Factories that feed machines from an overhead busway need a motor starter that plugs straight onto the rail: a combination starter with a fused disconnect, a remotely controlled contactor and an overload relay in one enclosure. Electricians move it when machines move. Operators switch it and reset it from the floor with a hooked pole.

It must not come off the rail or open while switched on, except that a skilled person may open it deliberately. It must not switch on while open, nor show "off" with its contacts closed. Fuses must pull out by hand from the front. It works indoors, in dry rooms. It is a mid-priced industrial product: cost matters, after safety.

The rail has two lips 3 mm thick, their outer edges 180 mm apart. Three bars, 6.35 mm thick, lie 72, 92 and 112 mm below the upper lip's top edge. Their front edges are 10 mm behind the lips' front face. They are reached at openings staggered 48 mm along the rail.

| Item | Target or limit |
|---|---|
| Yearly volume | 1,500 |
| Supply | three-phase, 600 V, 60 Hz, 10 kA fault |
| Disconnect; motor | 30 A; up to 5 hp |
| Fuses | 30 A, 600 V cartridges, 20.6 x 127 mm |
| Size on the rail, with handle sweep | 650 long x 260 high x 280 mm deep |
| Mass | 16 kg at most |
| Pull on handle; on reset | 150 N; 50 N at most |
| Open gap in each disconnect pole | 12 mm or more |
| Air between live poles | 9.5 mm or more |
| Earth touches before phases | by 3 mm or more |
| Contactor closes | at 85% voltage |
| Padlock, switch off | 7 mm shackle |
| Conduit; remote control | 3/4 inch; 30.5 mm pilot devices in the front |

The designer's answer:

**1. What the pole and the rail do to the box**

A 16 kg unit weighs about 160 N, or 80 N at each end. A 150 N pull on the handle adds to the near end, so one hanging point must bear about 240 N. The longer handle arm has its eye 106 mm from the axis, so a hard pull gives 150 x 0.106 = 15.9 N m. The end stop and a stuck switch must stand that. Switching on uses the shorter arm, with its eye 74 mm out, so whatever blocks it must stand 150 x 0.074 = 11.1 N m. Hangers, stop, kicker and pawl are still to be load-tested.

**2. One layer of apparatus, so that the fuses come out**

Switch, fuse block and contactor stand side by side on one pan, with the overload relay below the contactor. Their bases are 114, 163 and 106 mm long. With wiring room and the motor end, that leads to a cover of 550 x 225 mm.

The alternative is to put the contactor in front of the fuses. The fuse barriers are 44 mm high and the contactor 73 mm, together 117 mm, where the pan has 94.5 mm to the cover. The box would grow 23 mm deeper, and the contactor would have to come off to change a fuse. One layer wins.

The box is a U of 1.5 mm steel with two welded ends. The pan is 2 mm galvanised steel. It unscrews as a unit, and the line leads have slack for that.

**3. Hook on, earth, then phases**

Two 3 mm hangers hook over the upper lip with the box tilted 20 degrees, and the box then swings home. Screwed clamps at both ends pinch the lower lip.

A bronze hairpin grips the upper lip as the hangers seat. At 20 degrees of tilt the nearest jaw tip is still about 7 mm short of its bar, so earth comes first.

Each jaw has two leaves, 16 x 1.5 mm, 4.4 mm apart when free. A bar spreads each leaf by 1 mm, which gives about 30 N. Beryllium copper keeps that force when the joint runs warm. Phosphor bronze would bear the stress too, but relaxes sooner.

**4. A switch that does not depend on the hand**

Blades fixed to the handle would be simpler, but a slow pull on a pole would draw a slow arc. So a pull spring joins the handle's drive plate to a crank on the blade rotor. The handle turns 80 degrees. Going on, the spring passes dead centre after 55 degrees and throws the rotor 40 degrees.

The spring's greatest moment is about 2.7 N m. The shorter arm has its eye 74 mm out, and a downward pull starts 40 degrees off square: 2.7 / (0.074 x cos 40) = 48 N, before friction.

A spring alone cannot free stuck blades. A see-saw kicker therefore lets the drive plate push the crank over the last 24 degrees to off. If the blades are welded, the kicker blocks the handle before dead centre, and it cannot show off.

Three steel splitter plates in each pole divide the arc. A hood separates the poles and covers the line side.

**5. Interlocks from flat levers**

- With the switch on, a bar from the handle drops its nose by about 7 mm, so that it stands behind the lower lip.
- A hook on the rotor stands in front of the cover's catch. A slotted defeater withdraws the catch deliberately.
- With the cover open, a sprung pawl drops into the drive plate and blocks switching on.
- An ear behind the handle takes the padlock through 8 mm holes.

These levers are 3 mm plate. The pawl, the catch and the rotor's hook, which must bear a forced handle or cover, are S355.

**6. Contactor and overload**

Each of four bridges breaks its circuit twice. The armature moves 5 mm, of which 1.5 mm is contact wipe, leaving 3.5 mm at each break. The fourth bridge keeps the coil fed after the start button is released.

The 8,500-turn coil sets the core: peak flux is 600 x 1.414 / (377 x 8,500) = 0.26 mWb, or 1.35 T in a 14 x 14 mm leg.

For overload I choose bought melting-alloy units over bimetal strips. They unscrew to suit another motor, and cannot be reset until the solder has set. Any one frees a leaf that lifts a common trip bar. The reset button holds a second contact open while pressed, so a held lever cannot defeat the relay.

**7. Keeping 600 V apart**

Fuses at 32 mm pitch leave 8.3 mm between the flared clip tips, which is too little. Barriers 44 mm high stand above the tips and lengthen the air path to about 13 mm. Apart from the coil, live parts stand on BMC, a glass-filled polyester thermoset.

**8. Making 1,500 a year**

| Family | Process | What it asks of the shape |
|---|---|---|
| Box, cover, pan | turret punch, brake; box and cover welded and painted | one bend radius, open corners |
| Ends, brackets, levers | laser, brake, paint or zinc | one thickness per part |
| Jaws, clips, switch contacts | blank, multi-slide, silver plate | bend radii of two thicknesses or more |
| Blades, bridges, links | stamp | flat outlines |
| Bases, rotor, hood, carrier | compression mould, then drill where needed | draft; a flat parting face on the bases |
| Coil cup | injection mould | thin, even walls |
| Hub, rivets, posts | turn, zinc | soft tails to rivet |
| Core, armature | stamp, interlock, grind | one outline through the stack |
| Handle | laser, one form tool, drill, zinc | eyes drilled after forming |
| Earth finger, relay's leaf contacts | laser, multi-slide | room between the bends |
| Contact tips | press, sinter, weld | flat backs |
| Defeater | cold head, zinc | no undercut |
| Coil; springs | wind, impregnate; coil | room for the wire; preload |
| Rating plate, arrow, tag | laser | flat outlines |

Bought: fuses, thermal units, screws, nuts, washers, spacers, plain rivets, studs, press-in inserts, pins, grommets, steatite rings and the lead clip.

**9. Order of assembly**

1. Weld and paint the box and cover.
2. Rivet on hangers and clamp brackets, then the mechanism, hub and handle. Screw on the earth finger.
3. Bolt in the jaw insulator with its line leads.
4. Build switch, fuse block, contactor and relay; screw them to the pan.
5. Thread the line leads, put the pan in and finish the wiring.
6. Fit rotor, hood, toggle spring, thermal units and fuses.
7. Fit the cover's parts, hang the cover and bond it to earth.
8. Test interlocks, earthing and insulation.

**10. Check against the brief**

| Target | Verdict |
|---|---|
| 1,500 a year | not shown: the processes suit such a run, but hours per unit are to be worked out |
| 600 V, 30 A, 5 hp, 10 kA | to be tested |
| Fuse size | met: clips and end stops suit 20.6 x 127 mm; the pull by hand is to be tested; the cartridges drawn are 12 A ones in the 30 A size, so the buyer must say whether 30 A means size or rating |
| Size | met: 576 x 227 x 244 mm, with the handle in mid-swing, within 650 x 260 x 280 mm |
| Mass | to be weighed: box, ends, cover and pan are 0.96 million mm³ x 7.85 g/cm³ = 7.5 kg, which leaves 8.5 kg for the rest |
| Handle 150 N | to be tested: 48 N plus friction |
| Reset 50 N | to be tested |
| Open gap 12 mm | met: 14 mm from blade edge to contact, and still 13 mm with the crank's play on its square |
| Air 9.5 mm | missed at the jaws, where a flared tip stands about 5.5 mm from the next phase's bar, so before release the unit must get insulation there that brings the air path to 9.5 mm (the model still lacks this insulation); to be worked out is a shape that passes the rail's openings, whose size the brief doesn't give, and clears the next bar as the box swings home, when the end of a wall below the tip runs about 3.6 mm low, which leaves it under 2 mm of the 5.5 mm for thickness and play; about 13 mm over the fuse barriers; to be tested elsewhere |
| Earth first by 3 mm | met: about 7 mm |
| Closing at 85% voltage | to be tested |
| 7 mm padlock | met: 8 mm holes |
| Conduit, pilot devices | met: 28.2 mm hole; two keyed 30.5 mm knockouts; the devices' depth is to be checked against the 56 mm from the cover to the fuses behind the upper knockout |
| Interlocks | to be tested on a rail, with welded blades simulated; the buyer must give the lower lip's height, which the bar's nose has to clear when off and catch when on |
| Cost | not costed |

Weak spots, of which the first three stay open:

- The magnet's margin is thin: an estimated 21 N against 18 N as the contacts touch at 85% voltage. If the test finds it short, coil or springs must change.
- The line terminals stay live with the switch off, behind the hood and the base's end wall. A warning label on the hood must be added; the model has none yet.
- One thermal unit alone opens the trip contact only about 3 mm. That must be proved to break the coil's current at 600 V, or the bar must lift farther.
- Nothing is sealed, so the unit suits dry rooms only.

design.py (build123d, millimetres) builds the pieces and their assembly, and ends with product, the parts list, where each made piece names the folder of its shop programs. Its other words: bodies: what moves as one, the first standing still; joins: how the copies of a body hold; joints: a tree, each at 0 in the pose drawn; after: joints that move first; holds_by: the pair that keeps a setting, or hand, or load; stops: copies that meet at the end of a range; loops: pins that close a linkage; followers: pushed along until they touch; springs: their two ends; cables: drawn only; order: each copy with the way it comes from, and how far; show: about six seconds of the product at work; stands: false if it is held, hung or bolted down; mounted: what a wall, door or bench holds; along: threaded on before the wire is fixed; pushed: stays until it is moved on; bends: pressed aside as the other moves; part_of: the larger machine; yearly: how many are made in a year; spec: the ratings, loads, sizes and flows of such a product; tools: tool points with their payload; harnesses: wires and cables with their ends, holds and runs, cut to length. Part 1 of 3:

FILE: design.py
"""Busway plug-in combination starter, size 0: fused disconnect, contactor and overload relay, 600 V, three poles."""
from math import acos, asin, atan2, cos, degrees, radians, sin, tan

from build123d import *


# Sheet and mouldings
SKIN, PAN_T, PLATE = 1.5, 2, 3  # enclosure, mounting pan, mechanism
BEND_R, PLAY = 2, 0.2  # inner radius in skin and pan; running play
DRAFT, PIN_DRAFT, FLOOR = 0.75, 0.55, 4
M4_CLEAR, M5_CLEAR, M6_CLEAR = 4.5, 5.5, 6.6
INSERT_D, INSERT_L, INSERT_HOLE = 5.35, 7, 5.3  # the 5.6 knurl that bites into the hole is not drawn
PEG_D, PEG_HOLE = 3, 3.2  # a peg keeps each contact from turning on its screw
RING_T = 0.8  # ring terminal under a screw head or nut

# Enclosure
LENGTH, HEIGHT, LIP = 550, 225, 19  # cover
LEFT, RIGHT, BOTTOM, TOP, FRONT, BACK = 2, 526, 2, 223, 3, 142  # faces of the box
MID = HEIGHT / 2
END_FLANGE = 14
HINGE, HINGE_D, HINGE_PLAY, HINGE_SINK, COVER_SWING = (536, 11), 8, 0.15, 7, 98.5  # hinge lugs
RIB_AT, RIB_TOP, RIB_H = (58, 65), (9, 55, 4), 2.5  # on the top wall
DIMPLE_AT, DIMPLE_D, DIMPLE_H = (107, 101), 28, 2
CONDUIT_AT, CONDUIT_D, CONDUIT_RING = (471, 45), 28.2, 33  # for 3/4 inch conduit
PILOTS, PILOT_D, KNOCK = [(272, MID + dz) for dz in (47.5, -47.5)], 30.5, 1  # 30.5 mm pilot devices
KEY_D, KEY_DROP = 4.8, 16  # each knockout's keyway is a hole through its rim
BLANKS, BLANK, BLANK_H = [(x, PILOTS[0][1]) for x in (325, 367)], (13, 42, 6), 0.3  # oblong knockouts
LATCH_SLOT_AT, LATCH_SLOT = (8.2, 132.5), (6.2, 23)
RESET_X, RESET_SLOT_Z, RESET_SLOT = 371, 61.5, (3.2, 85)
LABEL_T, LABEL_RIVET, LABEL_HOLE = 0.5, 2.5, 2.6
RATING_AT, RATING, RATING_HOLES = (40, 119), (53, 203), [(0, 98), (0, -98)]
ARROW_AT, ARROW_HOLES = (337, 17), [(0, 9), (0, 77)]
TAG_AT, TAG = (159, 125), (182, 95, 1.5)
PAN_Y, PAN_BACK, PAN_LEFT, PAN_RIGHT, PAN_LEG, PAN_TOE = 96, 135, 30.5, 503, 24, 7
PAN_GAPS, PAN_GAP_Z = [(44, 200), (440, PAN_RIGHT)], 200  # its top flange passes rib, dimple and conduit hole
PAN_SCREWS, PAN_STUDS, PAN_SLOT = [(37, 107), (217, 112)], [(x, 13.5) for x in (45, 267, 489)], 6  # studs
FINGER_AT, FINGER_W, FINGER_T, SPACER = (96, 128), 20, 1.5, (15, 5.3, 6)  # earth finger
CLIP_AT, CLIP_D, CLIP_T, CLIP_REACH = (111, 76), 9, 1.2, 12  # lead clip
BOND_AT, EARTH_AT, STRAP_AT, COLLAR_H = (167, 188), (488, 150), (490, 115), 1.7  # earth screws in the pan for box, motor and cover
COVER_STUD, STUD_FLANGE = (500, 45), 1  # earth stud inside the cover

# Busway face: rail lips 3 thick, 16 behind the box; bars 6.35 thick, their edges 10 behind the lips' face
LIP_Y, LIP_T, RAIL_TOP, RAIL_BOTTOM = BACK + 16, 3, 202, 22
HANGER_RIVETS = [(132, 205), (132, 188)]
FLANGE_Y, SHELF_Z, SHELF_REACH, SHELF_SLOT_AT, SHELF_SLOT = 80, 6.5, 20, (-10, 56), 12  # front of the clamp bracket
FOOT_Z, FOOT_REACH, CLAMP_RIVETS, GUIDE_AT = (6, 34), 24, [(100, 24), (130, 24)], (62, 58)  # feet
CLAMP_SCREW, CLAMP_T, CLAMP_W = (12, 15), 8, 12  # a spanner reaches the clamp screws from below
JAW_AT, JAWS = (108, 110), [(20 * i, -48 * i) for i in (1, 0, -1)]  # staggered along the bars
JAW_T, JAW_W, JAW_REACH, JAW_LEAF = 1.5, 16, 17, [(9.5, 0.75), (2.7, 39), (9.5, 48)]
JAW_TOWER, JAW_TOWER_Y, JAW_TOWER_H = (28, 38), 6, 27
JAW_STUDS = [(x, y + JAW_TOWER_Y) for x in (-32, 32) for y in (-80, 80)]

# Operating mechanism on the end wall
AXIS, SWING, THROW = (66, 141), 80, 40  # travel of handle and rotor
HANDLE_X, LEVER_X = -4, LEFT + SKIN + PLATE + PLAY
CRANK_OUT, FRONT_CRANK, REAR_CRANK = 22, 34, 52  # offsets of the handle's arms
FRONT_ARM, FRONT_W, REAR_ARM, REAR_W, EYE_D = 126, 28, 90, 36, 16
HANDLE_RIB, HANDLE_RIB_H = (22, 4, 1.8), 2
LOCK_R, LOCK_D, EAR_W, EAR_GAP = 84, 8, 20, 1  # a padlock through handle and ear holds the switch off
HUB_D, HUB_FLANGE, HUB_PITCH = 26, 34, 15
TOGGLE_R, TOGGLE_BIAS, POST_D, POST_L = 45, 5, 8, 12  # with the bias, welded blades stop the handle short of dead centre
DRIVE_R, STOP_R, STOP_ANGLE, NOTCH_ANGLE = 32, 23, 225, 54  # drive plate
KICKER_AT, KICKER_TIP, KICKER_STOP, KICKER_SWING = (21.8, AXIS[0], 99.5), (15.8, 2.5), 13, 68
DOG_R, DOG_ANGLE, KICK = 43.5, 281.5, 24  # both dogs can bear on the kicker over this last part of the swing to off
SHOULDER_D, TAIL_D, PIVOT_HOLE, TAIL_HOLE, RIVET_HOLE = 7, 5, 7.3, 5.1, 4.1  # shoulder rivets; 4 mm rivets
LINK_R = 26  # pin of the interlock bar
LATCH_AT, LATCH_TAIL, LATCH_ANGLE, LATCH_SWING, LATCH_GAP = (24, 146), 25, 120, 14.4, 0.6
PAWL_LIFT, PAWL_FINGER = 12, 30
SPRING_SPAN, SPRING_EYE, SPRING_HOLE, SPRING_D, SPRING_WIRE = 36, 5, 3, 6, 0.7  # three like return springs
TOGGLE_D, TOGGLE_WIRE = 14, 2.4
DEFEATER_AT, DEFEATER_D, DEFEATER_FLATS, DEFEATER_SLOT, DEFEAT = (118, 187), 8, 6, (1.4, 1.8), 30
DEFEATER_H, DEFEATER_HOLE, DEFEATER_UPSET, DEFEATER_TURN = 3.2, 8.4, 2.2, 110
CATCH_Y, CATCH_TAIL, CATCH_STOP, CATCH_R, CATCH_ANGLE = 18, 22, 32, 62, -52
HOOK_REACH, HOOK_RISE, HOOK_W = 56.5, 34, 10
RESET_AT, RESET_T, RESET_SWING, RESET_TAIL, RESET_GAP = (23, 96), 2, 12, (-8, 32), 1.2
RESET_RING_AT, RESET_RING_D, PADLOCK_AT = (-21, 86), 23, (-8, 139)  # eyes for hook stick and padlock

# Disconnect, on the pan; heights are above the pan
SWITCH_X, POLES, BARRIERS = 95, (-30, 0, 30), (-45, -15, 15, 45)
ROTOR_H, ROTOR_D, ROTOR_END, ROTOR_HOLE, SQUARE, SQUARE_HOLE = PAN_Y - AXIS[0], 14, 58.3, (3, 13), 13, 13.3
BLADE_L, BLADE_W, BLADE_HUB, BLADE_FAN = 52, 12, 11, 24
PAD, CONTACT_T, CONTACT_W, CONTACT_REACH = 10, 0.8, 10, 14
CONTACT_LEAF = [(8, 0.4), (1.72, 21), (4.4, 26)]  # as the blade spreads the leaves
LINE_Y, LOAD_Y, SWITCH_FROM, SWITCH_TO = -44, 18, -84, 42
SWITCH_SCREWS = [(x, y) for x in (-52, 52) for y in (-62, 32)]
HOOD_H, HOOD_T, HOOD_TO, HOOD_SCREWS = 67.5, 3, 24, [(x, y) for x in (-51, 51) for y in (-18, 18)]
CHUTE_Y, CHUTE_BOSS, CHUTE_POST, SPLITTERS, SPLITTER_T, SPLITTER_GAP = -64, 16.5, 7.5, 3, 1.5, 4
GROMMET_Z, GROMMET_HOLE, LEAD_SLOT = 42, 20, 6.5

# Class H fuse block, 30 A 600 V, which takes class K and R cartridges too
FUSE_D, FUSE_L, FUSE_CAP, FUSE_H = 20.6, 127, 13, 18
FUSE_AT, FUSE_ROWS, FUSE_REACH = (256, 165), (-32, 0, 32), 15
FUSE_WALLS, FUSE_WALL_H, FUSE_WALL_L = (-48, -16, 16, 48), 44, 45  # the barriers stand above the clips' flared tips
FUSE_CLIP_Y, FUSE_SCREWS = (FUSE_L - FUSE_CAP) / 2, [(-32, 0), (32, 0)]
FUSE_LEAF, FUSE_LEAF_R = [(7.2, 0.4), (10.85, 18.6), (9, 24.6), (11.5, 29.5)], [2, 10.7, 2]

# Contactor: a holding contact and three poles
STARTER_X, CONTACTOR_Z, LANES, LANE_WALLS = 412, 150, (-36, -12, 12, 36), (-24, 0, 24)
DECK, CASE_H, CASE_X, CASE_Y = 44, 70, 52, 25
TIP_D, TIP_H, TIP_Y, PEG_Y, TERMINAL_Y, BAR_T, BAR_W = 6, 1.5, 16, 23, 31, 2, 10
STROKE, WIPE, BRIDGE_T, BRIDGE_POST, BRIDGE_POST_H = 5, 1.5, 1.5, 6, 13
CORE_W, STACK, YOKE, WINDOW, CORE_H = 54, 14, 8, 12, 24  # E laminations
CUP_WALL, CUP_H, CUP_BORE, CUP_SCREWS = 1.2, 20, STACK + 1.5, [(25, -13.5), (-25, 13.5)]
COIL_PIN, COIL_PIN_Y, COIL_POSTS = (1.3, 9), -15, [(-23, 18), (-29, 5.5)]  # x and height of the coil's terminal posts
LAMINATION, COIL_H, COIL_TURNS, COIL_WIRE, COIL_VOLTS, COIL_AMPS = 0.5, 17, 8500, 0.1, 600, 0.025
SHADE_X, SHADE_T, SHADE_RIM, SHADE_SLOT = 22.5, 1.5, 1.6, (2.6, 2)  # the slot is a dovetail
CARRIER_T, CARRIER_W, CARRIER_GUIDE, RETURN_X, RETURN_SEAT = 5, 20, (96.4, 10.4), 37, 17
LID_SCREWS, CONTACTOR_SCREWS = [(-48, 14), (48, -14)], [(-47.5, 33), (47.5, -33)]
PIN_D, PIN_HOLE, PIN_L, POST_HOLE = 3, 2.98, 20, (2.5, 10)

# Overload relay
LINK_PITCH, HEATER_Y = 18, 20
RELAY_WALLS, RELAY_SCREWS = (-20, 4, 28, 52), [(-44, 12), (60, 12)]
WHEEL_X, WHEEL_H, WHEEL_R, WHEEL_TEETH = 9.5, 38, 5, 16  # ratchet of a thermal unit
LEAF_T, LEAF_W, LEAF_H, LEAF_SCREW_Y, LEAF_RISE = 0.6, 6, 22, -44, 6
TRIP_Y, TRIP_TOP, TRIP_PIVOT, TRIP_PUSH, TRIP_LIFT = -11, 44.7, (-56, 30), 1.9, 4
TRIP_ARMS, TRIP_PIN_L, TRIP_GROOVE = (-53.5, 56.5), 24, 2
BUTTON_H, BUTTON_T, BUTTON_GAP, BUTTON_SWING = 64, 8, 3.5, 6.2
NC_X, NC_Y, NC_TIP_Y, NC_T, NC_PEG, NC_RISE = -31, 17, -23, 0.4, 7, 5  # NC: the normally closed trip contact
RESET_LEAF_L, RESET_LEAF_T, OUTRIGGER = 75, 0.8, 78  # the leaf that it closes on


def polar(r, angle, at=(0, 0)):
    return (at[0] + r * cos(radians(angle)), at[1] + r * sin(radians(angle)))


def shifted(points, by):
    return [(x + by[0], y + by[1]) for x, y in points]


def on_back(points):
    return [(JAW_AT[0] + y, JAW_AT[1] + x) for x, y in points]


def bearing(p, q):
    return degrees(atan2(q[1] - p[1], q[0] - p[0]))


# Places that follow from the sizes
LINK_AT = polar(LINK_R, 0, AXIS)
STOP_AT = polar(STOP_R, STOP_ANGLE, AXIS)
DRIVE_POST, CRANK_POST = polar(TOGGLE_R, SWING / 2, AXIS), polar(TOGGLE_R, 180 - THROW / 2 + TOGGLE_BIAS, AXIS)
CATCH_RIVET = polar(CATCH_STOP, CATCH_ANGLE)
HANDLE_EYES = [(EYE_D, 20 - FRONT_ARM), (EYE_D, REAR_ARM - 16), (LOCK_D, -LOCK_R)]  # for hook stick and padlock
LOCK_AT = polar(-LOCK_R, SWING / 2, AXIS)
KICKER_RIVETS = [(KICKER_AT[0], KICKER_AT[1] + y, KICKER_AT[2] - PLAY) for y in (0, KICKER_STOP)]
PAWL_AT = polar(70, NOTCH_ANGLE + 90, polar(28, NOTCH_ANGLE, AXIS))
LATCH_EYE = polar(LATCH_TAIL, LATCH_ANGLE, LATCH_AT)
PAWL_EYE = polar(SPRING_SPAN, 35, LATCH_EYE)
LATCH_STOP = polar(SPRING_EYE + SHOULDER_D / 2, LATCH_ANGLE - 90, polar(16, LATCH_ANGLE, LATCH_AT))
PIVOTS = [LATCH_AT, PAWL_AT, LATCH_STOP, STOP_AT]
RESET_EYE = (RESET_AT[0] + RESET_TAIL[0], RESET_AT[1] + RESET_TAIL[1])
RESET_ANCHOR = polar(SPRING_SPAN, 90, RESET_EYE)
RELAY_Z = CONTACTOR_Z - TERMINAL_Y - LINK_PITCH - HEATER_Y
MOTOR_Y = -HEATER_Y - LINK_PITCH
CARRIER_TOP = DECK + BAR_T + 2 * TIP_H + STROKE - WIPE
CARRIER_H = CARRIER_TOP - CARRIER_T
LEAF_KNEE = LEAF_SCREW_Y + 6
SWITCH_CONTACTS = [Location((x, y, PAD), turn) for y, turn in ((LINE_Y, 180), (LOAD_Y, 0)) for x in POLES]
FUSE_CLIPS = [Location((x, side * FUSE_CLIP_Y, PAD), turn) for side, turn in ((-1, 180), (1, 0)) for x in FUSE_ROWS]
FIXED_CONTACTS = [Location((x, side * TERMINAL_Y, DECK), turn) for side, turn in ((1, 0), (-1, 180)) for x in LANES]
RELAY_TERMINALS = [(x, y, h) for y, h in ((HEATER_Y, DECK + BAR_T), (-HEATER_Y, DECK + BAR_T), (MOTOR_Y, DECK + BAR_T)) for x in LANES[1:]]
NC_SEATS = [Pos(NC_X, NC_Y, DECK), Location((NC_X - RESET_LEAF_L, NC_TIP_Y, DECK + BAR_T - RESET_LEAF_T - NC_RISE), 90)]
RELAY_TERMINALS += [tuple(seat.position) for seat in NC_SEATS]
CONTROL_TERMINAL = (LANES[-1] + LINK_PITCH, TERMINAL_Y, DECK + BAR_T)
SPLITTER_LEVELS = [HOOD_T + CHUTE_BOSS + i * (SPLITTER_T + SPLITTER_GAP) for i in range(SPLITTERS)]
CHUTE_TOP, BUTTON_X = SPLITTER_LEVELS[-1] + SPLITTER_T, RESET_X - STARTER_X
BACK_STUDS, JAW_WINDOWS, JAW_WINDOW = on_back(JAW_STUDS), on_back(shifted(JAWS, (0, JAW_TOWER_Y))), (JAW_TOWER[1] + 1, JAW_TOWER[0] + 1)
FINGER_Z = TOP - SKIN - SPACER[2] - FINGER_T / 2
FINGER_WINDOW_AT, FINGER_WINDOW = (FINGER_AT[0], FINGER_Z), (FINGER_W + 0.6, 3)
LABEL_RIVETS = shifted(RATING_HOLES, RATING_AT) + shifted(ARROW_HOLES, ARROW_AT)
COVER_SLOTS = [(LATCH_SLOT_AT, LATCH_SLOT), ((RESET_X, RESET_SLOT_Z), RESET_SLOT)]
HINGE_SEATS = [Location((*HINGE, 0), (180, 0, 0)), Pos(*HINGE, HEIGHT)]
KEYS = shifted(PILOTS, (0, -KEY_DROP))
GROMMETS = [(SWITCH_X + x, GROMMET_Z) for x in POLES]
PAN_TAPS = (shifted(SWITCH_SCREWS, (SWITCH_X, AXIS[1])) + [(FUSE_AT[0] + y, FUSE_AT[1] - x) for x, y in FUSE_SCREWS]
            + shifted(CONTACTOR_SCREWS, (STARTER_X, CONTACTOR_Z)) + shifted(RELAY_SCREWS, (STARTER_X, RELAY_Z)) + [BOND_AT, EARTH_AT, STRAP_AT])
FLANGE_TAPS = [(x, TOP - SKIN, PAN_Y - y) for x, y in PAN_SCREWS]
HANDLE_RIB_PLANE = Plane((-FRONT_CRANK - CRANK_OUT / 2, 0, (PLATE - CRANK_OUT) / 2), x_dir=(1, 0, 1), z_dir=(1, 0, -1)).offset(PLATE / 2)
HUB_L, HUB_RIVETS = LEVER_X - HANDLE_X - PLATE, [polar(HUB_PITCH / 2, SWING / 2 + turn) for turn in (90, -90)]
HUB_STEP = LEFT - HANDLE_X - PLATE - 0.3
HUB_PROFILE = [(0, 0), (HUB_FLANGE / 2, 0), (HUB_FLANGE / 2, HUB_STEP), (HUB_D / 2, HUB_STEP), (HUB_D / 2, HUB_L - 0.4), (HUB_D / 2 - 0.4, HUB_L), (0, HUB_L)]
NC_H = DECK + NC_RISE
TRIP_LOW = LEAF_H + LEAF_T + (TRIP_Y + 2.5 - LEAF_KNEE) * tan(radians(LEAF_RISE))
TRIP_STOP = TRIP_LOW - (TRIP_Y + 2.5 - TRIP_PIVOT[0]) * tan(radians(TRIP_PUSH))
TRIP_PINS = [Location((x + side * 2.5, *TRIP_PIVOT), (0, side * 90, 0)) for x, side in zip(TRIP_ARMS, (-1, 1))]
RESET_TOE = (PAN_Y - BUTTON_H - 5 - RESET_GAP, RELAY_Z + TRIP_Y - 1.5)
UP, DOWN = (Align.CENTER, Align.CENTER, Align.MIN), (Align.CENTER, Align.CENTER, Align.MAX)


# Features that many pieces share
def holes(d, places):
    """Round holes in the sketch at hand."""
    with Locations(*places):
        Circle(d / 2, mode=Mode.SUBTRACT)


def bores(d, depth, places):
    """Holes down from each place in the part at hand."""
    with Locations(*places):
        Cylinder(d / 2, depth, align=DOWN, mode=Mode.SUBTRACT)


def cored(d, depth, places):
    """Moulded holes down from each place, of diameter d at half their depth."""
    with Locations(*places):
        Cone(d / 2 - depth / 2 * tan(radians(PIN_DRAFT)), d / 2 + depth / 2 * tan(radians(PIN_DRAFT)), depth, align=DOWN, mode=Mode.SUBTRACT)


def blind(d, depth, places):
    """Drilled holes that end in the drill's point."""
    with Locations(*places):
        add(turned([(0, 0), (d / 2, 0), (d / 2, -depth), (0, -depth - 0.3 * d)]), mode=Mode.SUBTRACT)


def arm(p, q, width):
    """A round-ended bar from p to q in the sketch at hand."""
    SlotCenterPoint((Vector(p) + Vector(q)) / 2, q, width)


def outline(points, r):
    """A polygon with rounded corners in the sketch at hand."""
    with BuildSketch() as shape:
        Polygon(*points, align=None)
        fillet(shape.vertices(), r)
    add(shape.sketch)


def span(x, y, z, mode=Mode.ADD):
    """A box between pairs of coordinates."""
    with Locations((x[0], y[0], z[0])):
        Box(x[1] - x[0], y[1] - y[0], z[1] - z[0], align=Align.MIN, mode=mode)


def block(size, places, top, foot=0, mode=Mode.ADD):
    """Drafted ribs and pads, or pockets that open toward the top."""
    with BuildSketch(Plane.XY.offset(foot)) as plan:
        with Locations(*places):
            Rectangle(*size) if isinstance(size, tuple) else Circle(size / 2)
    extrude(plan.sketch, top - foot, taper=DRAFT if mode == Mode.ADD else -DRAFT, mode=mode)


def strip(plane, points, t, radius, width):
    """Bent strip along a middle line, half its width to each side of the plane."""
    with BuildSketch(plane) as section:
        for side in (Side.LEFT, Side.RIGHT):
            with BuildLine():
                FilletPolyline(*points, radius=radius)
                offset(amount=t / 2, side=side)
            make_face()
    extrude(section.sketch, width / 2, dir=plane.z_dir, both=True)


def emboss(plane, top, h, t):
    """A pressed rib with walls at 45 degrees; plane is the face that it rises from."""
    for drop, mode in ((0, Mode.ADD), (t, Mode.SUBTRACT)):
        with BuildSketch(plane.offset(-drop)) as foot:
            RectangleRounded(top[0] + 2 * h, top[1] + 2 * h, top[2] + h) if isinstance(top, tuple) else Circle(top / 2 + h)
        extrude(foot.sketch, h, taper=45, mode=mode)


def knockouts(size, places, h):
    """Slugs sheared part way into the cover."""
    for y, mode in ((SKIN, Mode.ADD), (0, Mode.SUBTRACT)):
        with BuildSketch(Plane.XZ.offset(-y)) as slugs:
            with Locations(*places):
                RectangleRounded(*size) if isinstance(size, tuple) else Circle(size / 2)
        extrude(slugs.sketch, -h, mode=mode)


def turned(profile):
    """A part revolved from (radius, z) points."""
    with BuildPart() as part:
        with BuildSketch(Plane.XZ):
            Polygon(*profile, align=None)
        revolve(axis=Axis.Z)
    return part.part


def tube(d, bore, length):
    """Washers, spacers, and the room that a coil spring takes."""
    return turned([(bore / 2, 0), (d / 2, 0), (d / 2, length), (bore / 2, length)])


def spring_clip(leaf, radii, t, width, reach):
    """Two sprung leaves on a foot, and a tab for the terminal screw."""
    with BuildPart() as clip:
        strip(Plane.XZ, [(-x, z) for x, z in leaf[::-1]] + leaf, t, radii[::-1] + radii, width)
        with BuildSketch():
            with Locations((0, reach / 2 + 2.5)):
                RectangleRounded(BAR_W, reach + 5, 2)
        extrude(amount=t)
        bores(M4_CLEAR, t, [(0, reach, t)])
        bores(PEG_HOLE, t, [(0, 0, t)])
    return clip.part


def clip_pads(clips, size, reach, peg):
    """A pad with a peg and an insert hole under each spring clip."""
    block(size, [(c * Pos(0, reach / 2, -PAD)).position for c in clips], PAD)
    with Locations(*clips):
        Cylinder(PEG_D / 2, peg, align=UP)
    cored(INSERT_HOLE, INSERT_L + 0.5, [c * Pos(0, reach) for c in clips])


# Enclosure
def make_box():
    with BuildPart() as box:
        low, high, rear = BOTTOM + SKIN / 2, TOP - SKIN / 2, BACK - SKIN / 2
        strip(Plane.YZ.offset((LEFT + RIGHT) / 2), [(FRONT, low), (rear, low), (rear, high), (FRONT, high)], SKIN, BEND_R + SKIN / 2, RIGHT - LEFT)
        with BuildSketch(Plane.XY.offset(BOTTOM), Plane.XY.offset(TOP - SKIN)):  # hinge lugs
            arm((RIGHT - 10, HINGE[1]), HINGE, 2 * (HINGE[1] - FRONT))
            holes(HINGE_D, [HINGE])
        extrude(amount=SKIN)
        inside = lambda at: Plane((*at, TOP - SKIN), x_dir=(1, 0, 0), z_dir=(0, 0, -1))
        emboss(inside(RIB_AT), RIB_TOP, RIB_H, SKIN)
        emboss(inside(DIMPLE_AT), DIMPLE_D, DIMPLE_H, SKIN)
        emboss(inside(CONDUIT_AT), CONDUIT_RING, KNOCK, SKIN)
        for d, places in ((M5_CLEAR, [*PAN_SCREWS, FINGER_AT, DIMPLE_AT, CLIP_AT]), (CONDUIT_D, [CONDUIT_AT])):
            bores(d, 5, [(*at, TOP) for at in places])
        with Locations(Plane.XZ.offset(-BACK)):
            with Locations(*BACK_STUDS, *PAN_STUDS):
                Hole(2, SKIN)  # for M4 clinch studs
            with Locations(*JAW_WINDOWS):
                Box(*JAW_WINDOW, SKIN, align=UP, mode=Mode.SUBTRACT)
            with Locations(FINGER_WINDOW_AT):
                Box(*FINGER_WINDOW, SKIN, align=UP, mode=Mode.SUBTRACT)
    return box.part


def end_wall(places):
    """A wall with three flanges that are spot-welded into the box; z is inward."""
    with BuildPart() as wall:
        half, rear, corner = (TOP - BOTTOM) / 2 - SKIN, BACK - SKIN, BEND_R + SKIN
        mid, r = SKIN / 2, BEND_R + SKIN / 2
        strip(Plane.YZ.offset((FRONT + rear - corner) / 2), [(mid - half, END_FLANGE), (mid - half, mid), (half - mid, mid), (half - mid, END_FLANGE)],
              SKIN, r, rear - corner - FRONT)
        strip(Plane.XZ, [(FRONT, mid), (rear - mid, mid), (rear - mid, END_FLANGE)], SKIN, r, 2 * (half - corner))
        for d, points in places:
            bores(d, SKIN, [(y, z, SKIN) for y, z in points])
    return wall.part


def make_handle_end():
    sets = [(HUB_D + 0.4, [AXIS]), (TAIL_HOLE, [*PIVOTS, GUIDE_AT]), (RIVET_HOLE, HANGER_RIVETS + CLAMP_RIVETS)]
    return end_wall([(d, shifted(points, (0, -MID))) for d, points in sets])


def make_far_end():
    return end_wall([(RIVET_HOLE, [(y, MID - z) for y, z in HANGER_RIVETS + CLAMP_RIVETS])])


def make_cover(drilled=True):
    with BuildPart() as cover:
        corner = BEND_R + SKIN
        span((0, LENGTH), (0, LIP), (0, HEIGHT))
        fillet(cover.faces().sort_by(Axis.Y)[0].edges(), corner)
        with BuildPart(mode=Mode.SUBTRACT) as hollow:
            span((SKIN, LENGTH - SKIN), (SKIN, LIP), (SKIN, HEIGHT - SKIN))
            fillet(hollow.faces().sort_by(Axis.Y)[0].edges(), BEND_R)
        with Locations(*[(x, 0, z) for x in (0, LENGTH) for z in (0, HEIGHT)]):  # open corner reliefs
            Box(2 * corner, 2 * corner, 2 * corner, mode=Mode.SUBTRACT)
            Box(2 * (SKIN + PLAY), 2 * LIP, 2 * (SKIN + PLAY), mode=Mode.SUBTRACT)
        knockouts(PILOT_D, PILOTS, KNOCK)
        knockouts(BLANK, BLANKS, BLANK_H)
        with BuildSketch(Plane.XZ):
            for at, size in COVER_SLOTS:
                with Locations(at):
                    Rectangle(*size)
            with Locations(*LABEL_RIVETS):
                Circle(LABEL_HOLE / 2)
            with Locations(DEFEATER_AT):
                Circle(DEFEATER_HOLE / 2)
        extrude(amount=-SKIN, mode=Mode.SUBTRACT)
        with Locations(*HINGE_SEATS):
            CounterSinkHole(TAIL_HOLE / 2, HINGE_SINK / 2, SKIN, 90)
        if drilled:
            bores(KEY_D, SKIN + KNOCK, [on_face(0, at) for at in KEYS])
    return cover.part


def make_pan():  # hangs from the top wall and stands on the back wall
    with BuildPart() as pan:
        high, mid, depth, foot = TOP - SKIN - PAN_T / 2, -PAN_T / 2, PAN_Y - PAN_BACK, PAN_Y - BACK + SKIN
        strip(Plane.YZ.offset((PAN_LEFT + PAN_RIGHT) / 2), [(PAN_TOE, foot - mid), (PAN_LEG, foot - mid), (PAN_LEG, mid), (high, mid), (high, depth)],
              PAN_T, BEND_R + PAN_T / 2, PAN_RIGHT - PAN_LEFT)
        for gap in PAN_GAPS:
            span(gap, (PAN_GAP_Z, TOP), (depth, 0), Mode.SUBTRACT)
        for d, places in ((4, PAN_TAPS), (5, [Location(at, (-90, 0, 0)) for at in FLANGE_TAPS])):  # tapped collars
            with Locations(*places):
                Cylinder((d + PAN_T) / 2, PAN_T + COLLAR_H, align=DOWN)
            bores(d, PAN_T + COLLAR_H, places)
        bores(GROMMET_HOLE, PAN_T, GROMMETS)
        with BuildSketch(Plane.XY.offset(foot)):
            with Locations(*PAN_STUDS):
                SlotOverall(PAN_SLOT, M4_CLEAR, rotation=90)
        extrude(amount=PAN_T, mode=Mode.SUBTRACT)
    return pan.part


def make_rating_plate():
    with BuildPart() as plate:
        with BuildSketch():
            RectangleRounded(*RATING, 0.5)
            holes(LABEL_HOLE, RATING_HOLES)
        extrude(amount=LABEL_T)
    return plate.part


def make_arrow():
    with BuildPart() as arrow:
        with BuildSketch():
            outline([(0, -1), (13.5, 27), (6, 27), (6, 82), (-6, 82), (-6, 27), (-13.5, 27)], 0.4)
            holes(LABEL_HOLE, ARROW_HOLES)
        extrude(amount=LABEL_T)
    return arrow.part


def make_tag():
    with BuildPart() as tag:
        Box(*TAG, align=UP)
    return tag.part


# Busway face
def make_hanger():  # the flared slot takes the upper lip with the box tilted 20 degrees
    with BuildPart() as hanger:
        with BuildSketch():
            nose = LIP_Y + LIP_T
            outline([(124, 180), (LIP_Y, 180), (LIP_Y - 1.5, RAIL_TOP), (nose, RAIL_TOP), (nose, RAIL_TOP - 3), (nose + 5, 190), (nose + 13, 190),
                     (nose + 13, 213), (124, 213)], 0.4)
            holes(RIVET_HOLE, HANGER_RIVETS)
        extrude(amount=PLATE)
    return hanger.part


def clamp_foot():
    """An angle that bears on the front of the lower rail lip; x = 0 lies on the end wall."""
    with BuildPart() as foot:
        mid = PLATE / 2
        strip(Plane.XY.offset(sum(FOOT_Z) / 2), [(-mid, FLANGE_Y + 10), (-mid, LIP_Y - mid), (FOOT_REACH, LIP_Y - mid)], PLATE, 1.5 * PLATE, FOOT_Z[1] - FOOT_Z[0])
        bores(RIVET_HOLE, PLATE, [Location((0, *at), (0, 90, 0)) for at in CLAMP_RIVETS])
        bores(M6_CLEAR, PLATE, [Location((CLAMP_SCREW[0], LIP_Y, CLAMP_SCREW[1]), (-90, 0, 0))])
    return foot.part


def make_clamp_bracket():
    with BuildPart() as bracket:
        mid, r, low, high = PLATE / 2, 1.5 * PLATE, 14, 62
        flange, ear, ear_z = FLANGE_Y + mid, HANDLE_X - CRANK_OUT + PLATE + EAR_GAP + mid - LEFT, low + EAR_W / 2
        add(clamp_foot())
        strip(Plane.XY.offset((low + high) / 2), [(-mid, FLANGE_Y + 16), (-mid, flange), (ear + r, flange)], PLATE, r, high - low)
        strip(Plane.YZ.offset((ear - mid) / 2), [(flange, 20), (flange, SHELF_Z + mid), (60, SHELF_Z + mid)], PLATE, r, -ear - mid - 2 * r)
        with BuildSketch(Plane.XY.offset(SHELF_Z)):  # shelf for an outside earth lead
            outline([(-SHELF_REACH, 45), (-0.5, 45), (-0.5, 68), (-SHELF_REACH, 68)], 2)
        extrude(amount=PLATE)
        with BuildSketch(Plane.XY.offset(SHELF_Z)):
            with Locations(SHELF_SLOT_AT):
                SlotOverall(SHELF_SLOT, M6_CLEAR)
        extrude(amount=PLATE, mode=Mode.SUBTRACT)
        strip(Plane.XY.offset(ear_z), [(ear / 2, flange), (ear, flange), (ear, 60)], PLATE, r, EAR_W)
        with BuildSketch(Plane.YZ.offset(ear - mid)):  # padlock ear behind the handle
            arm((60, ear_z), LOCK_AT, EAR_W)
            holes(LOCK_D, [LOCK_AT])
        extrude(amount=PLATE)
    return bracket.part


def make_far_bracket():
    return mirror(clamp_foot(), Plane.YZ)


def make_clamp_hook(drilled=True):  # stands on its heel and nips the lip against the foot; slackened four turns, its key is free and it turns clear
    with BuildPart() as hook:
        with BuildSketch(Plane.YZ):
            key, heel, toe, back = FOOT_Z[0] - 0.3, FOOT_Z[0] + 4, RAIL_BOTTOM + 8, LIP_T + CLAMP_T
            outline([(-PLATE, 0), (back, 0), (back, toe), (LIP_T, toe), (LIP_T, heel), (0, heel), (0, key), (-PLATE, key)], 0.3)
        extrude(amount=CLAMP_W / 2, both=True)
        if drilled:
            bores(6, CLAMP_T, [Location((0, LIP_T, CLAMP_SCREW[1]), (90, 0, 0))])  # M6
    return hook.part


def make_jaw():  # grips a bar 6.35 thick
    return spring_clip(JAW_LEAF, [2.5 * JAW_T] * 2, JAW_T, JAW_W, JAW_REACH)


def make_jaw_insulator():
    with BuildPart() as insulator:
        block((82, 176), [(0, JAW_TOWER_Y)], FLOOR)
        block(JAW_TOWER, shifted(JAWS, (0, JAW_TOWER_Y)), JAW_TOWER_H)
        block((21.5, JAW_W + 0.6), JAWS, JAW_TOWER_H, mode=Mode.SUBTRACT)
        cored(INSERT_HOLE, INSERT_L + 1.5, [Location((x, y + JAW_REACH, 0), (180, 0, 0)) for x, y in JAWS])
        cored(M4_CLEAR, FLOOR, [(*at, FLOOR) for at in JAW_STUDS])
    return insulator.part


def make_earth_finger():  # its hairpin grips both faces of the upper lip as the unit is hooked on, before the jaws meet the bars
    with BuildPart() as finger:
        hairpin = shifted([(0.5, -9), (-4, 16.5), (7, 16.5), (3, -5), (8.5, -12)], (LIP_Y, RAIL_TOP))
        strip(Plane.YZ, [(FINGER_AT[1] - 8, FINGER_Z), (BACK + 4, FINGER_Z), (BACK + 4, hairpin[0][1]), *hairpin], FINGER_T, 2.5 * FINGER_T, FINGER_W)
        bores(M5_CLEAR, FINGER_T, [(0, FINGER_AT[1], FINGER_Z + FINGER_T / 2)])
    return finger.part


# Handle, toggle and interlocks
def handle_form():
    """The handle's cranks and rib, in a wide sheet."""
    with BuildPart() as form:
        mid, out = PLATE / 2, PLATE / 2 - CRANK_OUT
        strip(Plane.XZ, [(-FRONT_ARM, out), (-FRONT_CRANK - CRANK_OUT, out), (-FRONT_CRANK, mid), (REAR_CRANK, mid), (REAR_CRANK, out), (REAR_ARM, out)],
              PLATE, 1.5 * PLATE, 100)
        emboss(HANDLE_RIB_PLANE, HANDLE_RIB, HANDLE_RIB_H, PLATE)
    return form.part


def make_handle():
    with BuildPart() as handle:
        f, b, link = FRONT_W / 2, REAR_W / 2, polar(LINK_R, -SWING / 2)
        add(handle_form())
        with BuildSketch():
            outline([(-FRONT_ARM, -6), (12 - FRONT_ARM, -f), (-28, -f), (link[0], -28), (43, -b), (REAR_ARM - 8, -b), (REAR_ARM, -10), (REAR_ARM, 10),
                     (REAR_ARM - 8, b), (43, b), (15, 47), (-28, f), (12 - FRONT_ARM, f), (-FRONT_ARM, 6)], 3)
            for d, x in HANDLE_EYES:
                holes(d, [(x, 0)])
            holes(TAIL_HOLE, [link, (0, HUB_PITCH / 2), (0, -HUB_PITCH / 2)])
        extrude(amount=30, both=True, mode=Mode.INTERSECT)
    return handle.part


def make_hub():
    with BuildPart() as hub:
        add(turned(HUB_PROFILE))
        bores(TAIL_HOLE, HUB_L, [(0, y, HUB_L) for y in (HUB_PITCH / 2, -HUB_PITCH / 2)])
    return hub.part


def make_mechanism_plate():  # its front edge is the cover's stop, and its shelf carries the kicker
    with BuildPart() as plate:
        with BuildSketch():
            outline([(SKIN, 112), (94, 112), (94, 161), (36, 214), (SKIN, 214)], 5)
            holes(HUB_D + 0.3, [AXIS])
            holes(TAIL_HOLE, PIVOTS)
        extrude(amount=PLATE)
        shelf = KICKER_AT[2] - PLAY - PLATE / 2
        strip(Plane.YZ.offset(62), [(120, PLATE / 2), (shelf, PLATE / 2), (shelf, 26)], PLATE, 1.5 * PLATE, 64)
        span((45, 81), (shelf - PLATE, 104), (0, 7.5), Mode.SUBTRACT)  # way for the drive plate's dog
        bores(TAIL_HOLE, PLATE, [Location((y, z, x - LEFT - SKIN), (-90, 0, 0)) for x, y, z in KICKER_RIVETS])
    return plate.part


def dog(angle):
    """A tooth in the sketch at hand, whose radial flank meets the kicker."""
    outline([polar(20, angle), polar(20, angle - 35), polar(DOG_R, angle - 8), polar(DOG_R, angle)], 1)


def make_kicker():  # a see-saw between the dogs: the handle forces the blades out, or cannot reach off
    with BuildPart() as kicker:
        with BuildSketch():
            x, y = KICKER_TIP
            half = [(x + 1, y - 0.3), polar(16, 90 - KICKER_SWING / 2 - degrees(asin(SHOULDER_D / 2 / KICKER_STOP)))]
            outline([(0, -1), *half, (0, 0), *[(-u, v) for u, v in half[::-1]]], 1)  # its horns meet the stop rivet
            Circle(9)
            with Locations((x, y), (-x, y)):
                Circle(2)
            holes(PIVOT_HOLE, [(0, 0)])
        extrude(amount=PLATE)
    return kicker.part


def make_drive_plate():
    with BuildPart() as plate:
        with BuildSketch():
            Circle(DRIVE_R)
            arm((0, 0), polar(TOGGLE_R, SWING / 2), 16)
            dog(DOG_ANGLE)
            with Locations(Rot(Z=NOTCH_ANGLE) * Pos(23.5, 0)):  # notch for the pawl
                Rectangle(10, 9, align=Align.MIN, mode=Mode.SUBTRACT)
            SlotArc(CenterArc((0, 0), STOP_R, STOP_ANGLE, SWING, mode=Mode.PRIVATE), PIVOT_HOLE, mode=Mode.SUBTRACT)  # its ends stop the handle
            holes(TAIL_HOLE, [polar(TOGGLE_R, SWING / 2), *HUB_RIVETS])
        extrude(amount=PLATE)
    return plate.part


def make_crank():  # one horn or the other lands on the pan and stops the rotor
    with BuildPart() as crank:
        with BuildSketch():
            horns = [polar((ROTOR_H - 8) / cos(radians(180 - THROW / 2 - abs(angle))), angle) for angle in (118, -105)]
            Polygon(polar(TOGGLE_R, TOGGLE_BIAS), *horns, align=None)
            offset(amount=8)
            dog(DOG_ANGLE - 180 - THROW / 2)
            Rectangle(SQUARE_HOLE, SQUARE_HOLE, rotation=45 - THROW / 2, mode=Mode.SUBTRACT)
            holes(TAIL_HOLE, [polar(TOGGLE_R, TOGGLE_BIAS)])
        extrude(amount=PLATE)
    return crank.part


def make_cover_hook():  # while the blades are in, its finger stands square in front of the catch
    with BuildPart() as hook:
        with BuildSketch():
            Circle(14)
            arm((0, 0), (-HOOK_REACH, HOOK_RISE), HOOK_W)
            arm((-HOOK_REACH, HOOK_RISE), (-HOOK_REACH, 0), HOOK_W)
            Rectangle(SQUARE_HOLE, SQUARE_HOLE, rotation=45, mode=Mode.SUBTRACT)
        extrude(amount=PLATE)
    return hook.part


def make_latch():
    with BuildPart() as latch:
        with BuildSketch():
            face, neck = -LATCH_GAP, LATCH_SLOT_AT[1] + LATCH_SLOT[1] / 2 - 0.3
            outline([(24, 138), (24, 150), (12, neck), (face, neck), (face, 149), (-5, 149), (-23, 141), (-23, 134), (0, 130)], 0.8)
            with Locations(LATCH_AT):
                Circle(9)
            arm(LATCH_AT, LATCH_EYE, 2 * SPRING_EYE)
            holes(PIVOT_HOLE, [LATCH_AT, PADLOCK_AT])
            holes(SPRING_HOLE, [LATCH_EYE])
        extrude(amount=PLATE)
    return latch.part


def make_pawl():  # drops into the drive plate when the cover opens
    with BuildPart() as pawl:
        with BuildSketch():
            eye = (PAWL_EYE[0] - PAWL_AT[0], PAWL_EYE[1] - PAWL_AT[1])
            Circle(9)
            arm((0, 0), eye, 2 * SPRING_EYE)
            arm((0, 0), polar(PAWL_FINGER, 180 + degrees(acos((PAWL_AT[0] - SKIN - 3) / PAWL_FINGER))), 6)
            with Locations(Rot(Z=NOTCH_ANGLE - 90 + PAWL_LIFT)):
                outline([(0, -2), (18, 2), (42, 5), (61.5, 5), (61.5, -4), (68, -4), (68, 13), (42, 14), (0, 7)], 0.8)
            holes(PIVOT_HOLE, [(0, 0)])
            holes(SPRING_HOLE, [eye])
        extrude(amount=PLATE)
    return pawl.part


def make_interlock_bar():
    with BuildPart() as bar:
        with BuildSketch():
            arm(LINK_AT, polar(2.5, bearing(LINK_AT, GUIDE_AT), GUIDE_AT), 18)
            nose = shifted([(15, 50), (15, 36), (24, 36), (24, 56)], (LIP_Y, 0))  # hooks into the lower rail while on
            outline([(73, 93), (86, 91.5), *nose, (88, 103), (79, 104)], 2)
            with BuildSketch(mode=Mode.SUBTRACT):
                arm(polar(31, bearing(GUIDE_AT, LINK_AT), GUIDE_AT), polar(0.5, bearing(LINK_AT, GUIDE_AT), GUIDE_AT), PIVOT_HOLE)
            holes(PIVOT_HOLE, [LINK_AT])
        extrude(amount=PLATE)
    return bar.part


def riveted_tail(grip, as_set):
    """Tail through a stack below z = 0, as set or as turned."""
    r, head, high = TAIL_D / 2, 3.75, 1.5
    if as_set:
        return [(0, -grip - high), (head, -grip - high), (head, -grip), (r, -grip), (r, 0)]
    end = -grip - high * (head / r) ** 2
    return [(0, end), (r, end), (r, 0)]


def shoulder_rivet(grip, as_set=True):
    r, top = SHOULDER_D / 2, PLATE + 2 * PLAY
    return riveted_tail(grip, as_set) + [(r, 0), (r, top), (5.5, top), (5.5, top + 1.3), (5, top + 1.8), (0, top + 1.8)]


def spring_post(as_set=True):
    r = POST_D / 2
    return riveted_tail(PLATE, as_set) + [(r, 0), (r, POST_L - 1.5), (r - 1.5, POST_L - 1.5), (r - 1.5, POST_L + 1.5), (r, POST_L + 1.5), (r, POST_L + 3.5), (0, POST_L + 3.5)]


def hinge_profile(as_set=True):
    r, tail, sink, top = (HINGE_D - HINGE_PLAY) / 2, TAIL_D / 2, HINGE_SINK / 2, BOTTOM + 3 * PLAY
    end = [(0, -SKIN), (sink, -SKIN), (tail, sink - tail - SKIN)] if as_set else [(0, -SKIN - 0.45), (tail, -SKIN - 0.45)]
    return end + [(tail, 0), (r, 0), (r, top), (5.5, top), (5.5, top + 1.5), (0, top + 1.5)]


def make_hinge_pin():  # a shoulder rivet that turns in the box's lug and is set flush in the cover
    return turned(hinge_profile())


def make_short_rivet():
    return turned(shoulder_rivet(PLATE))


def make_pivot_rivet():
    return turned(shoulder_rivet(PLATE + SKIN))


def make_guide_rivet():
    return turned(shoulder_rivet(SPACER[2] + SKIN))


def make_spring_post():
    return turned(spring_post())


def defeater_profile(tail):
    r = DEFEATER_D / 2
    return [(0, -tail), (r, -tail), (r, 0), (7, 0), (7, 1), (5.25, 1), (5.25, DEFEATER_H - 1), (3.5, DEFEATER_H), (0, DEFEATER_H)]


def make_defeater(as_set=True):
    with BuildPart() as defeater:
        tail = CATCH_Y + PLATE + (0 if as_set else DEFEATER_UPSET)
        add(turned(defeater_profile(tail)))
        with BuildSketch(Plane.XY.offset(-tail)):
            Circle(DEFEATER_D)
            Rectangle(2 * DEFEATER_D, DEFEATER_FLATS, rotation=-DEFEATER_TURN, mode=Mode.SUBTRACT)
        extrude(amount=tail - CATCH_Y, mode=Mode.SUBTRACT)
        with Locations((0, 0, DEFEATER_H)):
            Box(12, *DEFEATER_SLOT, align=DOWN, mode=Mode.SUBTRACT)
        if as_set:
            with Locations((0, 0, -tail)):
                Cylinder(5, 1.2, align=DOWN)
    return defeater.part


def make_catch():
    with BuildPart() as catch:
        with BuildSketch():
            for tip, width in ((CATCH_RIVET, 22), (polar(CATCH_R, CATCH_ANGLE), 16), ((0, CATCH_TAIL), 2 * SPRING_EYE)):
                arm((0, 0), tip, width)
            holes(TAIL_HOLE, [CATCH_RIVET])
            holes(SPRING_HOLE, [(0, CATCH_TAIL)])
            with BuildSketch(mode=Mode.SUBTRACT):
                Circle(DEFEATER_D / 2 + PLAY / 2)
                Rectangle(10, DEFEATER_FLATS + PLAY, mode=Mode.INTERSECT)
        extrude(amount=PLATE)
    return catch.part


def make_catch_bracket():  # z = 0 is the cover's face
    with BuildPart() as bracket:
        foot, deck, left, right = -SKIN - PLATE / 2, PLAY - CATCH_Y + PLATE / 2, -SPRING_SPAN - SPRING_EYE, 28
        strip(Plane.YZ.offset((left + right) / 2), [(-69, foot), (-46, foot), (-46, deck), (12, deck)], PLATE, 1.5 * PLATE, right - left)
        with BuildSketch(Plane.XY.offset(PLAY - CATCH_Y)):
            arm((-SPRING_SPAN, 0), (-SPRING_SPAN, CATCH_TAIL), 2 * SPRING_EYE)
        extrude(amount=PLATE)
        with BuildSketch(Plane.XY.offset(PLAY - CATCH_Y)):  # the catch's rivet stops at the slot's ends and bears a pull on the cover
            SlotArc(CenterArc((0, 0), CATCH_STOP, CATCH_ANGLE - DEFEAT, DEFEAT, mode=Mode.PRIVATE), PIVOT_HOLE)
        extrude(amount=PLATE, dir=(0, 0, 1), mode=Mode.SUBTRACT)
        for d, at in ((DEFEATER_HOLE, (0, 0)), (SPRING_HOLE, (-SPRING_SPAN, CATCH_TAIL))):
            bores(d, CATCH_Y, [at])
    return bracket.part


def make_reset_lever():
    with BuildPart() as lever:
        with BuildSketch():
            outline([(SKIN, 22), (SKIN, 11), (10, 11), (14, 50), (18, 103), (-30, 102), (-37, 95), (-37, 75)], 1)
            arm(RESET_AT, RESET_EYE, 2 * SPRING_EYE)  # inner part
            arm(RESET_AT, RESET_TOE, 10)
            arm((10, RESET_TOE[1]), RESET_TOE, 10)
            outline([(10, RESET_TOE[1]), RESET_TOE, RESET_AT, (10, RESET_AT[1])], 1)
            with Locations(RESET_AT):
                Circle(8)
            holes(RESET_RING_D, [RESET_RING_AT])
            holes(PIVOT_HOLE, [RESET_AT])
            holes(SPRING_HOLE, [RESET_EYE])
        extrude(amount=RESET_T)
    return lever.part


def make_reset_bracket():  # z = 0 faces the lever
    with BuildPart() as bracket:
        low, high, foot = RESET_AT[1] - 9, RESET_ANCHOR[1] + SPRING_EYE, SKIN + PLATE / 2
        strip(Plane.XZ.offset(-(low + high) / 2), [(foot, 22), (foot, PLATE / 2), (RESET_AT[0] + 8, PLATE / 2)], PLATE, 1.5 * PLATE, high - low)
        span((0, 40), (RESET_AT[1] + 9, RESET_ANCHOR[1] - SPRING_EYE), (0, 9), Mode.SUBTRACT)
        span((RESET_ANCHOR[0] + SPRING_EYE, 40), (RESET_AT[1] + 9, high), (0, PLATE), Mode.SUBTRACT)
        bores(TAIL_HOLE, PLATE, [(*RESET_AT, PLATE)])
        bores(SPRING_HOLE, PLATE, [(*RESET_ANCHOR, PLATE)])
    return bracket.part


# Disconnect and fuse block
def make_switch_base():
    with BuildPart() as base:
        length, middle = SWITCH_TO - SWITCH_FROM, (SWITCH_TO + SWITCH_FROM) / 2
        block((114, length), [(0, middle)], FLOOR)
        block((4, length), [(x, middle) for x in BARRIERS], ROTOR_H)
        block((90, 3.5), [(0, SWITCH_FROM + 1.75)], ROTOR_H)  # with the hood, it shields the line terminals
        block((LEAD_SLOT, 8), [(x, SWITCH_FROM + 1.75) for x in POLES], ROTOR_H, PAD - 3, Mode.SUBTRACT)
        block((9.5, 9.5), HOOD_SCREWS, HOOD_H)
        block((6, 6), [(x * 0.92, y) for x, y in HOOD_SCREWS], ROTOR_H - 2)
        clip_pads(SWITCH_CONTACTS, (12, 26), CONTACT_REACH, CONTACT_T)
        with Locations((0, 0, ROTOR_H)):
            Cylinder(ROTOR_D / 2 + PLAY, 100, rotation=(0, 90, 0), mode=Mode.SUBTRACT)
        bores(3, 11, [(*at, HOOD_H) for at in HOOD_SCREWS])
        cored(M4_CLEAR, FLOOR, [(*at, FLOOR) for at in SWITCH_SCREWS])
    return base.part


def make_arc_hood():  # z = 0 is the roof's outer face; the barriers close the rotor's seats
    with BuildPart() as hood:
        length, middle, depth = HOOD_TO - SWITCH_FROM, (HOOD_TO + SWITCH_FROM) / 2, HOOD_H + HOOD_T - ROTOR_H
        block((94, length), [(0, middle)], HOOD_T)
        block((111, 2 * HOOD_TO), [(0, 0)], HOOD_T)
        block((4, length), [(x, middle) for x in BARRIERS], depth)
        block((94, 3.5), [(0, SWITCH_FROM + 1.75)], depth)
        block((94, 3.5), [(0, 0)], depth - BLADE_HUB - 2)  # keeps fingers from the line side
        block(13, [(x, CHUTE_Y) for x in POLES], SPLITTER_LEVELS[0])
        block((CHUTE_POST, CHUTE_POST), [(x, CHUTE_Y) for x in POLES], CHUTE_TOP - 0.5, SPLITTER_LEVELS[0])
        with Locations((0, 0, depth)):
            Cylinder(ROTOR_D / 2 + PLAY, 100, rotation=(0, 90, 0), mode=Mode.SUBTRACT)
        bores(3, 10, [(x, CHUTE_Y, CHUTE_TOP) for x in POLES])
        bores(4, HOOD_T, [(*at, HOOD_T) for at in HOOD_SCREWS])
    return hood.part


def make_splitter_plate():  # the blade's tip draws its arc through the notch
    with BuildPart() as plate:
        with BuildSketch():
            reach, root = LINE_Y + CONTACT_W / 2 - CHUTE_Y, -BLADE_L - 2 - CHUTE_Y
            half = [(9.5, -9), (9.5, reach), (4.5, reach), (3, root)]
            outline(half + [(-x, y) for x, y in half[::-1]], 1.5)
            Rectangle(CHUTE_POST + PLAY, CHUTE_POST + PLAY, mode=Mode.SUBTRACT)
        extrude(amount=SPLITTER_T)
    return plate.part

def make_rotor(drilled=True):  # the blades lie along y
    with BuildPart() as rotor:
        discs = [(x + side * 4, 3) for x in BARRIERS for side in (-1, 1)] + [(x, 11) for x in POLES]
        discs += [(side * (ROTOR_END - 0.6), 6) for side in (-1, 1)]
        with BuildSketch():
            Trapezoid(2 * (ROTOR_END + PLATE - PLAY), ROTOR_D / 2, 90 - DRAFT, align=(Align.CENTER, Align.MIN))
            for x, width in discs:
                with Locations((x, 0)):
                    Trapezoid(width + 0.8, BLADE_HUB, 90 - 4 * DRAFT, align=(Align.CENTER, Align.MIN))
        revolve(axis=Axis.X)
        with BuildPart(mode=Mode.SUBTRACT):  # squares for crank and hook
            with BuildSketch(Plane.XZ):
                with Locations(*[(side * (ROTOR_END + PLATE), 0) for side in (-1, 1)]):
                    Rectangle(2 * PLATE, 3 * BLADE_HUB)
            extrude(amount=BLADE_HUB + 1, both=True, taper=-PIN_DRAFT)
            Box(3 * ROTOR_END, SQUARE, SQUARE, rotation=(45, 0, 0), mode=Mode.SUBTRACT)
        with BuildSketch(Plane.XZ):  # slots for the blades
            with Locations(*[(x, 0) for x in POLES]):
                Rectangle(PLATE + PLAY, BLADE_W + PLAY)
        extrude(amount=BLADE_HUB + 1, both=True, taper=-PIN_DRAFT, mode=Mode.SUBTRACT)
        if drilled:
            blind(*ROTOR_HOLE, [Location((side * (ROTOR_END + PLATE), 0, 0), (0, side * 90, 0)) for side in (-1, 1)])
    return rotor.part


def make_blade(as_set=True):  # the fan stays in the load contact
    with BuildPart() as blade:
        with BuildSketch():
            Circle(BLADE_FAN)
            Polygon((0, 0), polar(40, -6), polar(40, THROW + 12), align=None, mode=Mode.INTERSECT)
            Circle(BLADE_HUB + 0.1, mode=Mode.SUBTRACT)
            arm((BLADE_W / 2 - BLADE_L, 0), (8, 0), BLADE_W)
            for side in (-1, 1) if as_set else ():  # staked lugs hold the fan against the rotor
                edge = side * BLADE_W / 2
                Polygon((-9.2, edge), (-9.2, edge + side), (-11.2, edge), align=None)
                Polygon((-11.2, edge), (-11.2, edge - side), (-13.2, edge), align=None, mode=Mode.SUBTRACT)
        extrude(amount=PLATE)
    return blade.part


def make_switch_contact():
    return spring_clip(CONTACT_LEAF, [2.5 * CONTACT_T] * 2, CONTACT_T, CONTACT_W, CONTACT_REACH)


def make_fuse_clip():  # for a 20.6 ferrule
    return spring_clip(FUSE_LEAF, FUSE_LEAF_R, CONTACT_T, FUSE_CAP - 1, FUSE_REACH)


def make_fuse_base():
    with BuildPart() as base:
        length = FUSE_L + 36
        block((99.5, length), [(0, 0)], FLOOR)
        block((3.5, length), [(x, 0) for x in FUSE_WALLS], PAD)  # low in the middle, where the fuses are gripped
        block((3.5, FUSE_WALL_L), [(x, side * (length - FUSE_WALL_L) / 2) for x in FUSE_WALLS for side in (-1, 1)], FUSE_WALL_H)
        clip_pads(FUSE_CLIPS, (12, 27), FUSE_REACH, FUSE_H - FUSE_D / 2)
        block((11, 3), [(x + dx, side * (FUSE_L / 2 + 2.2)) for x in FUSE_ROWS for dx in (-11, 11) for side in (-1, 1)], PAD + FUSE_H)  # end stops
        cored(M4_CLEAR, FLOOR, [(*at, FLOOR) for at in FUSE_SCREWS])
    return base.part
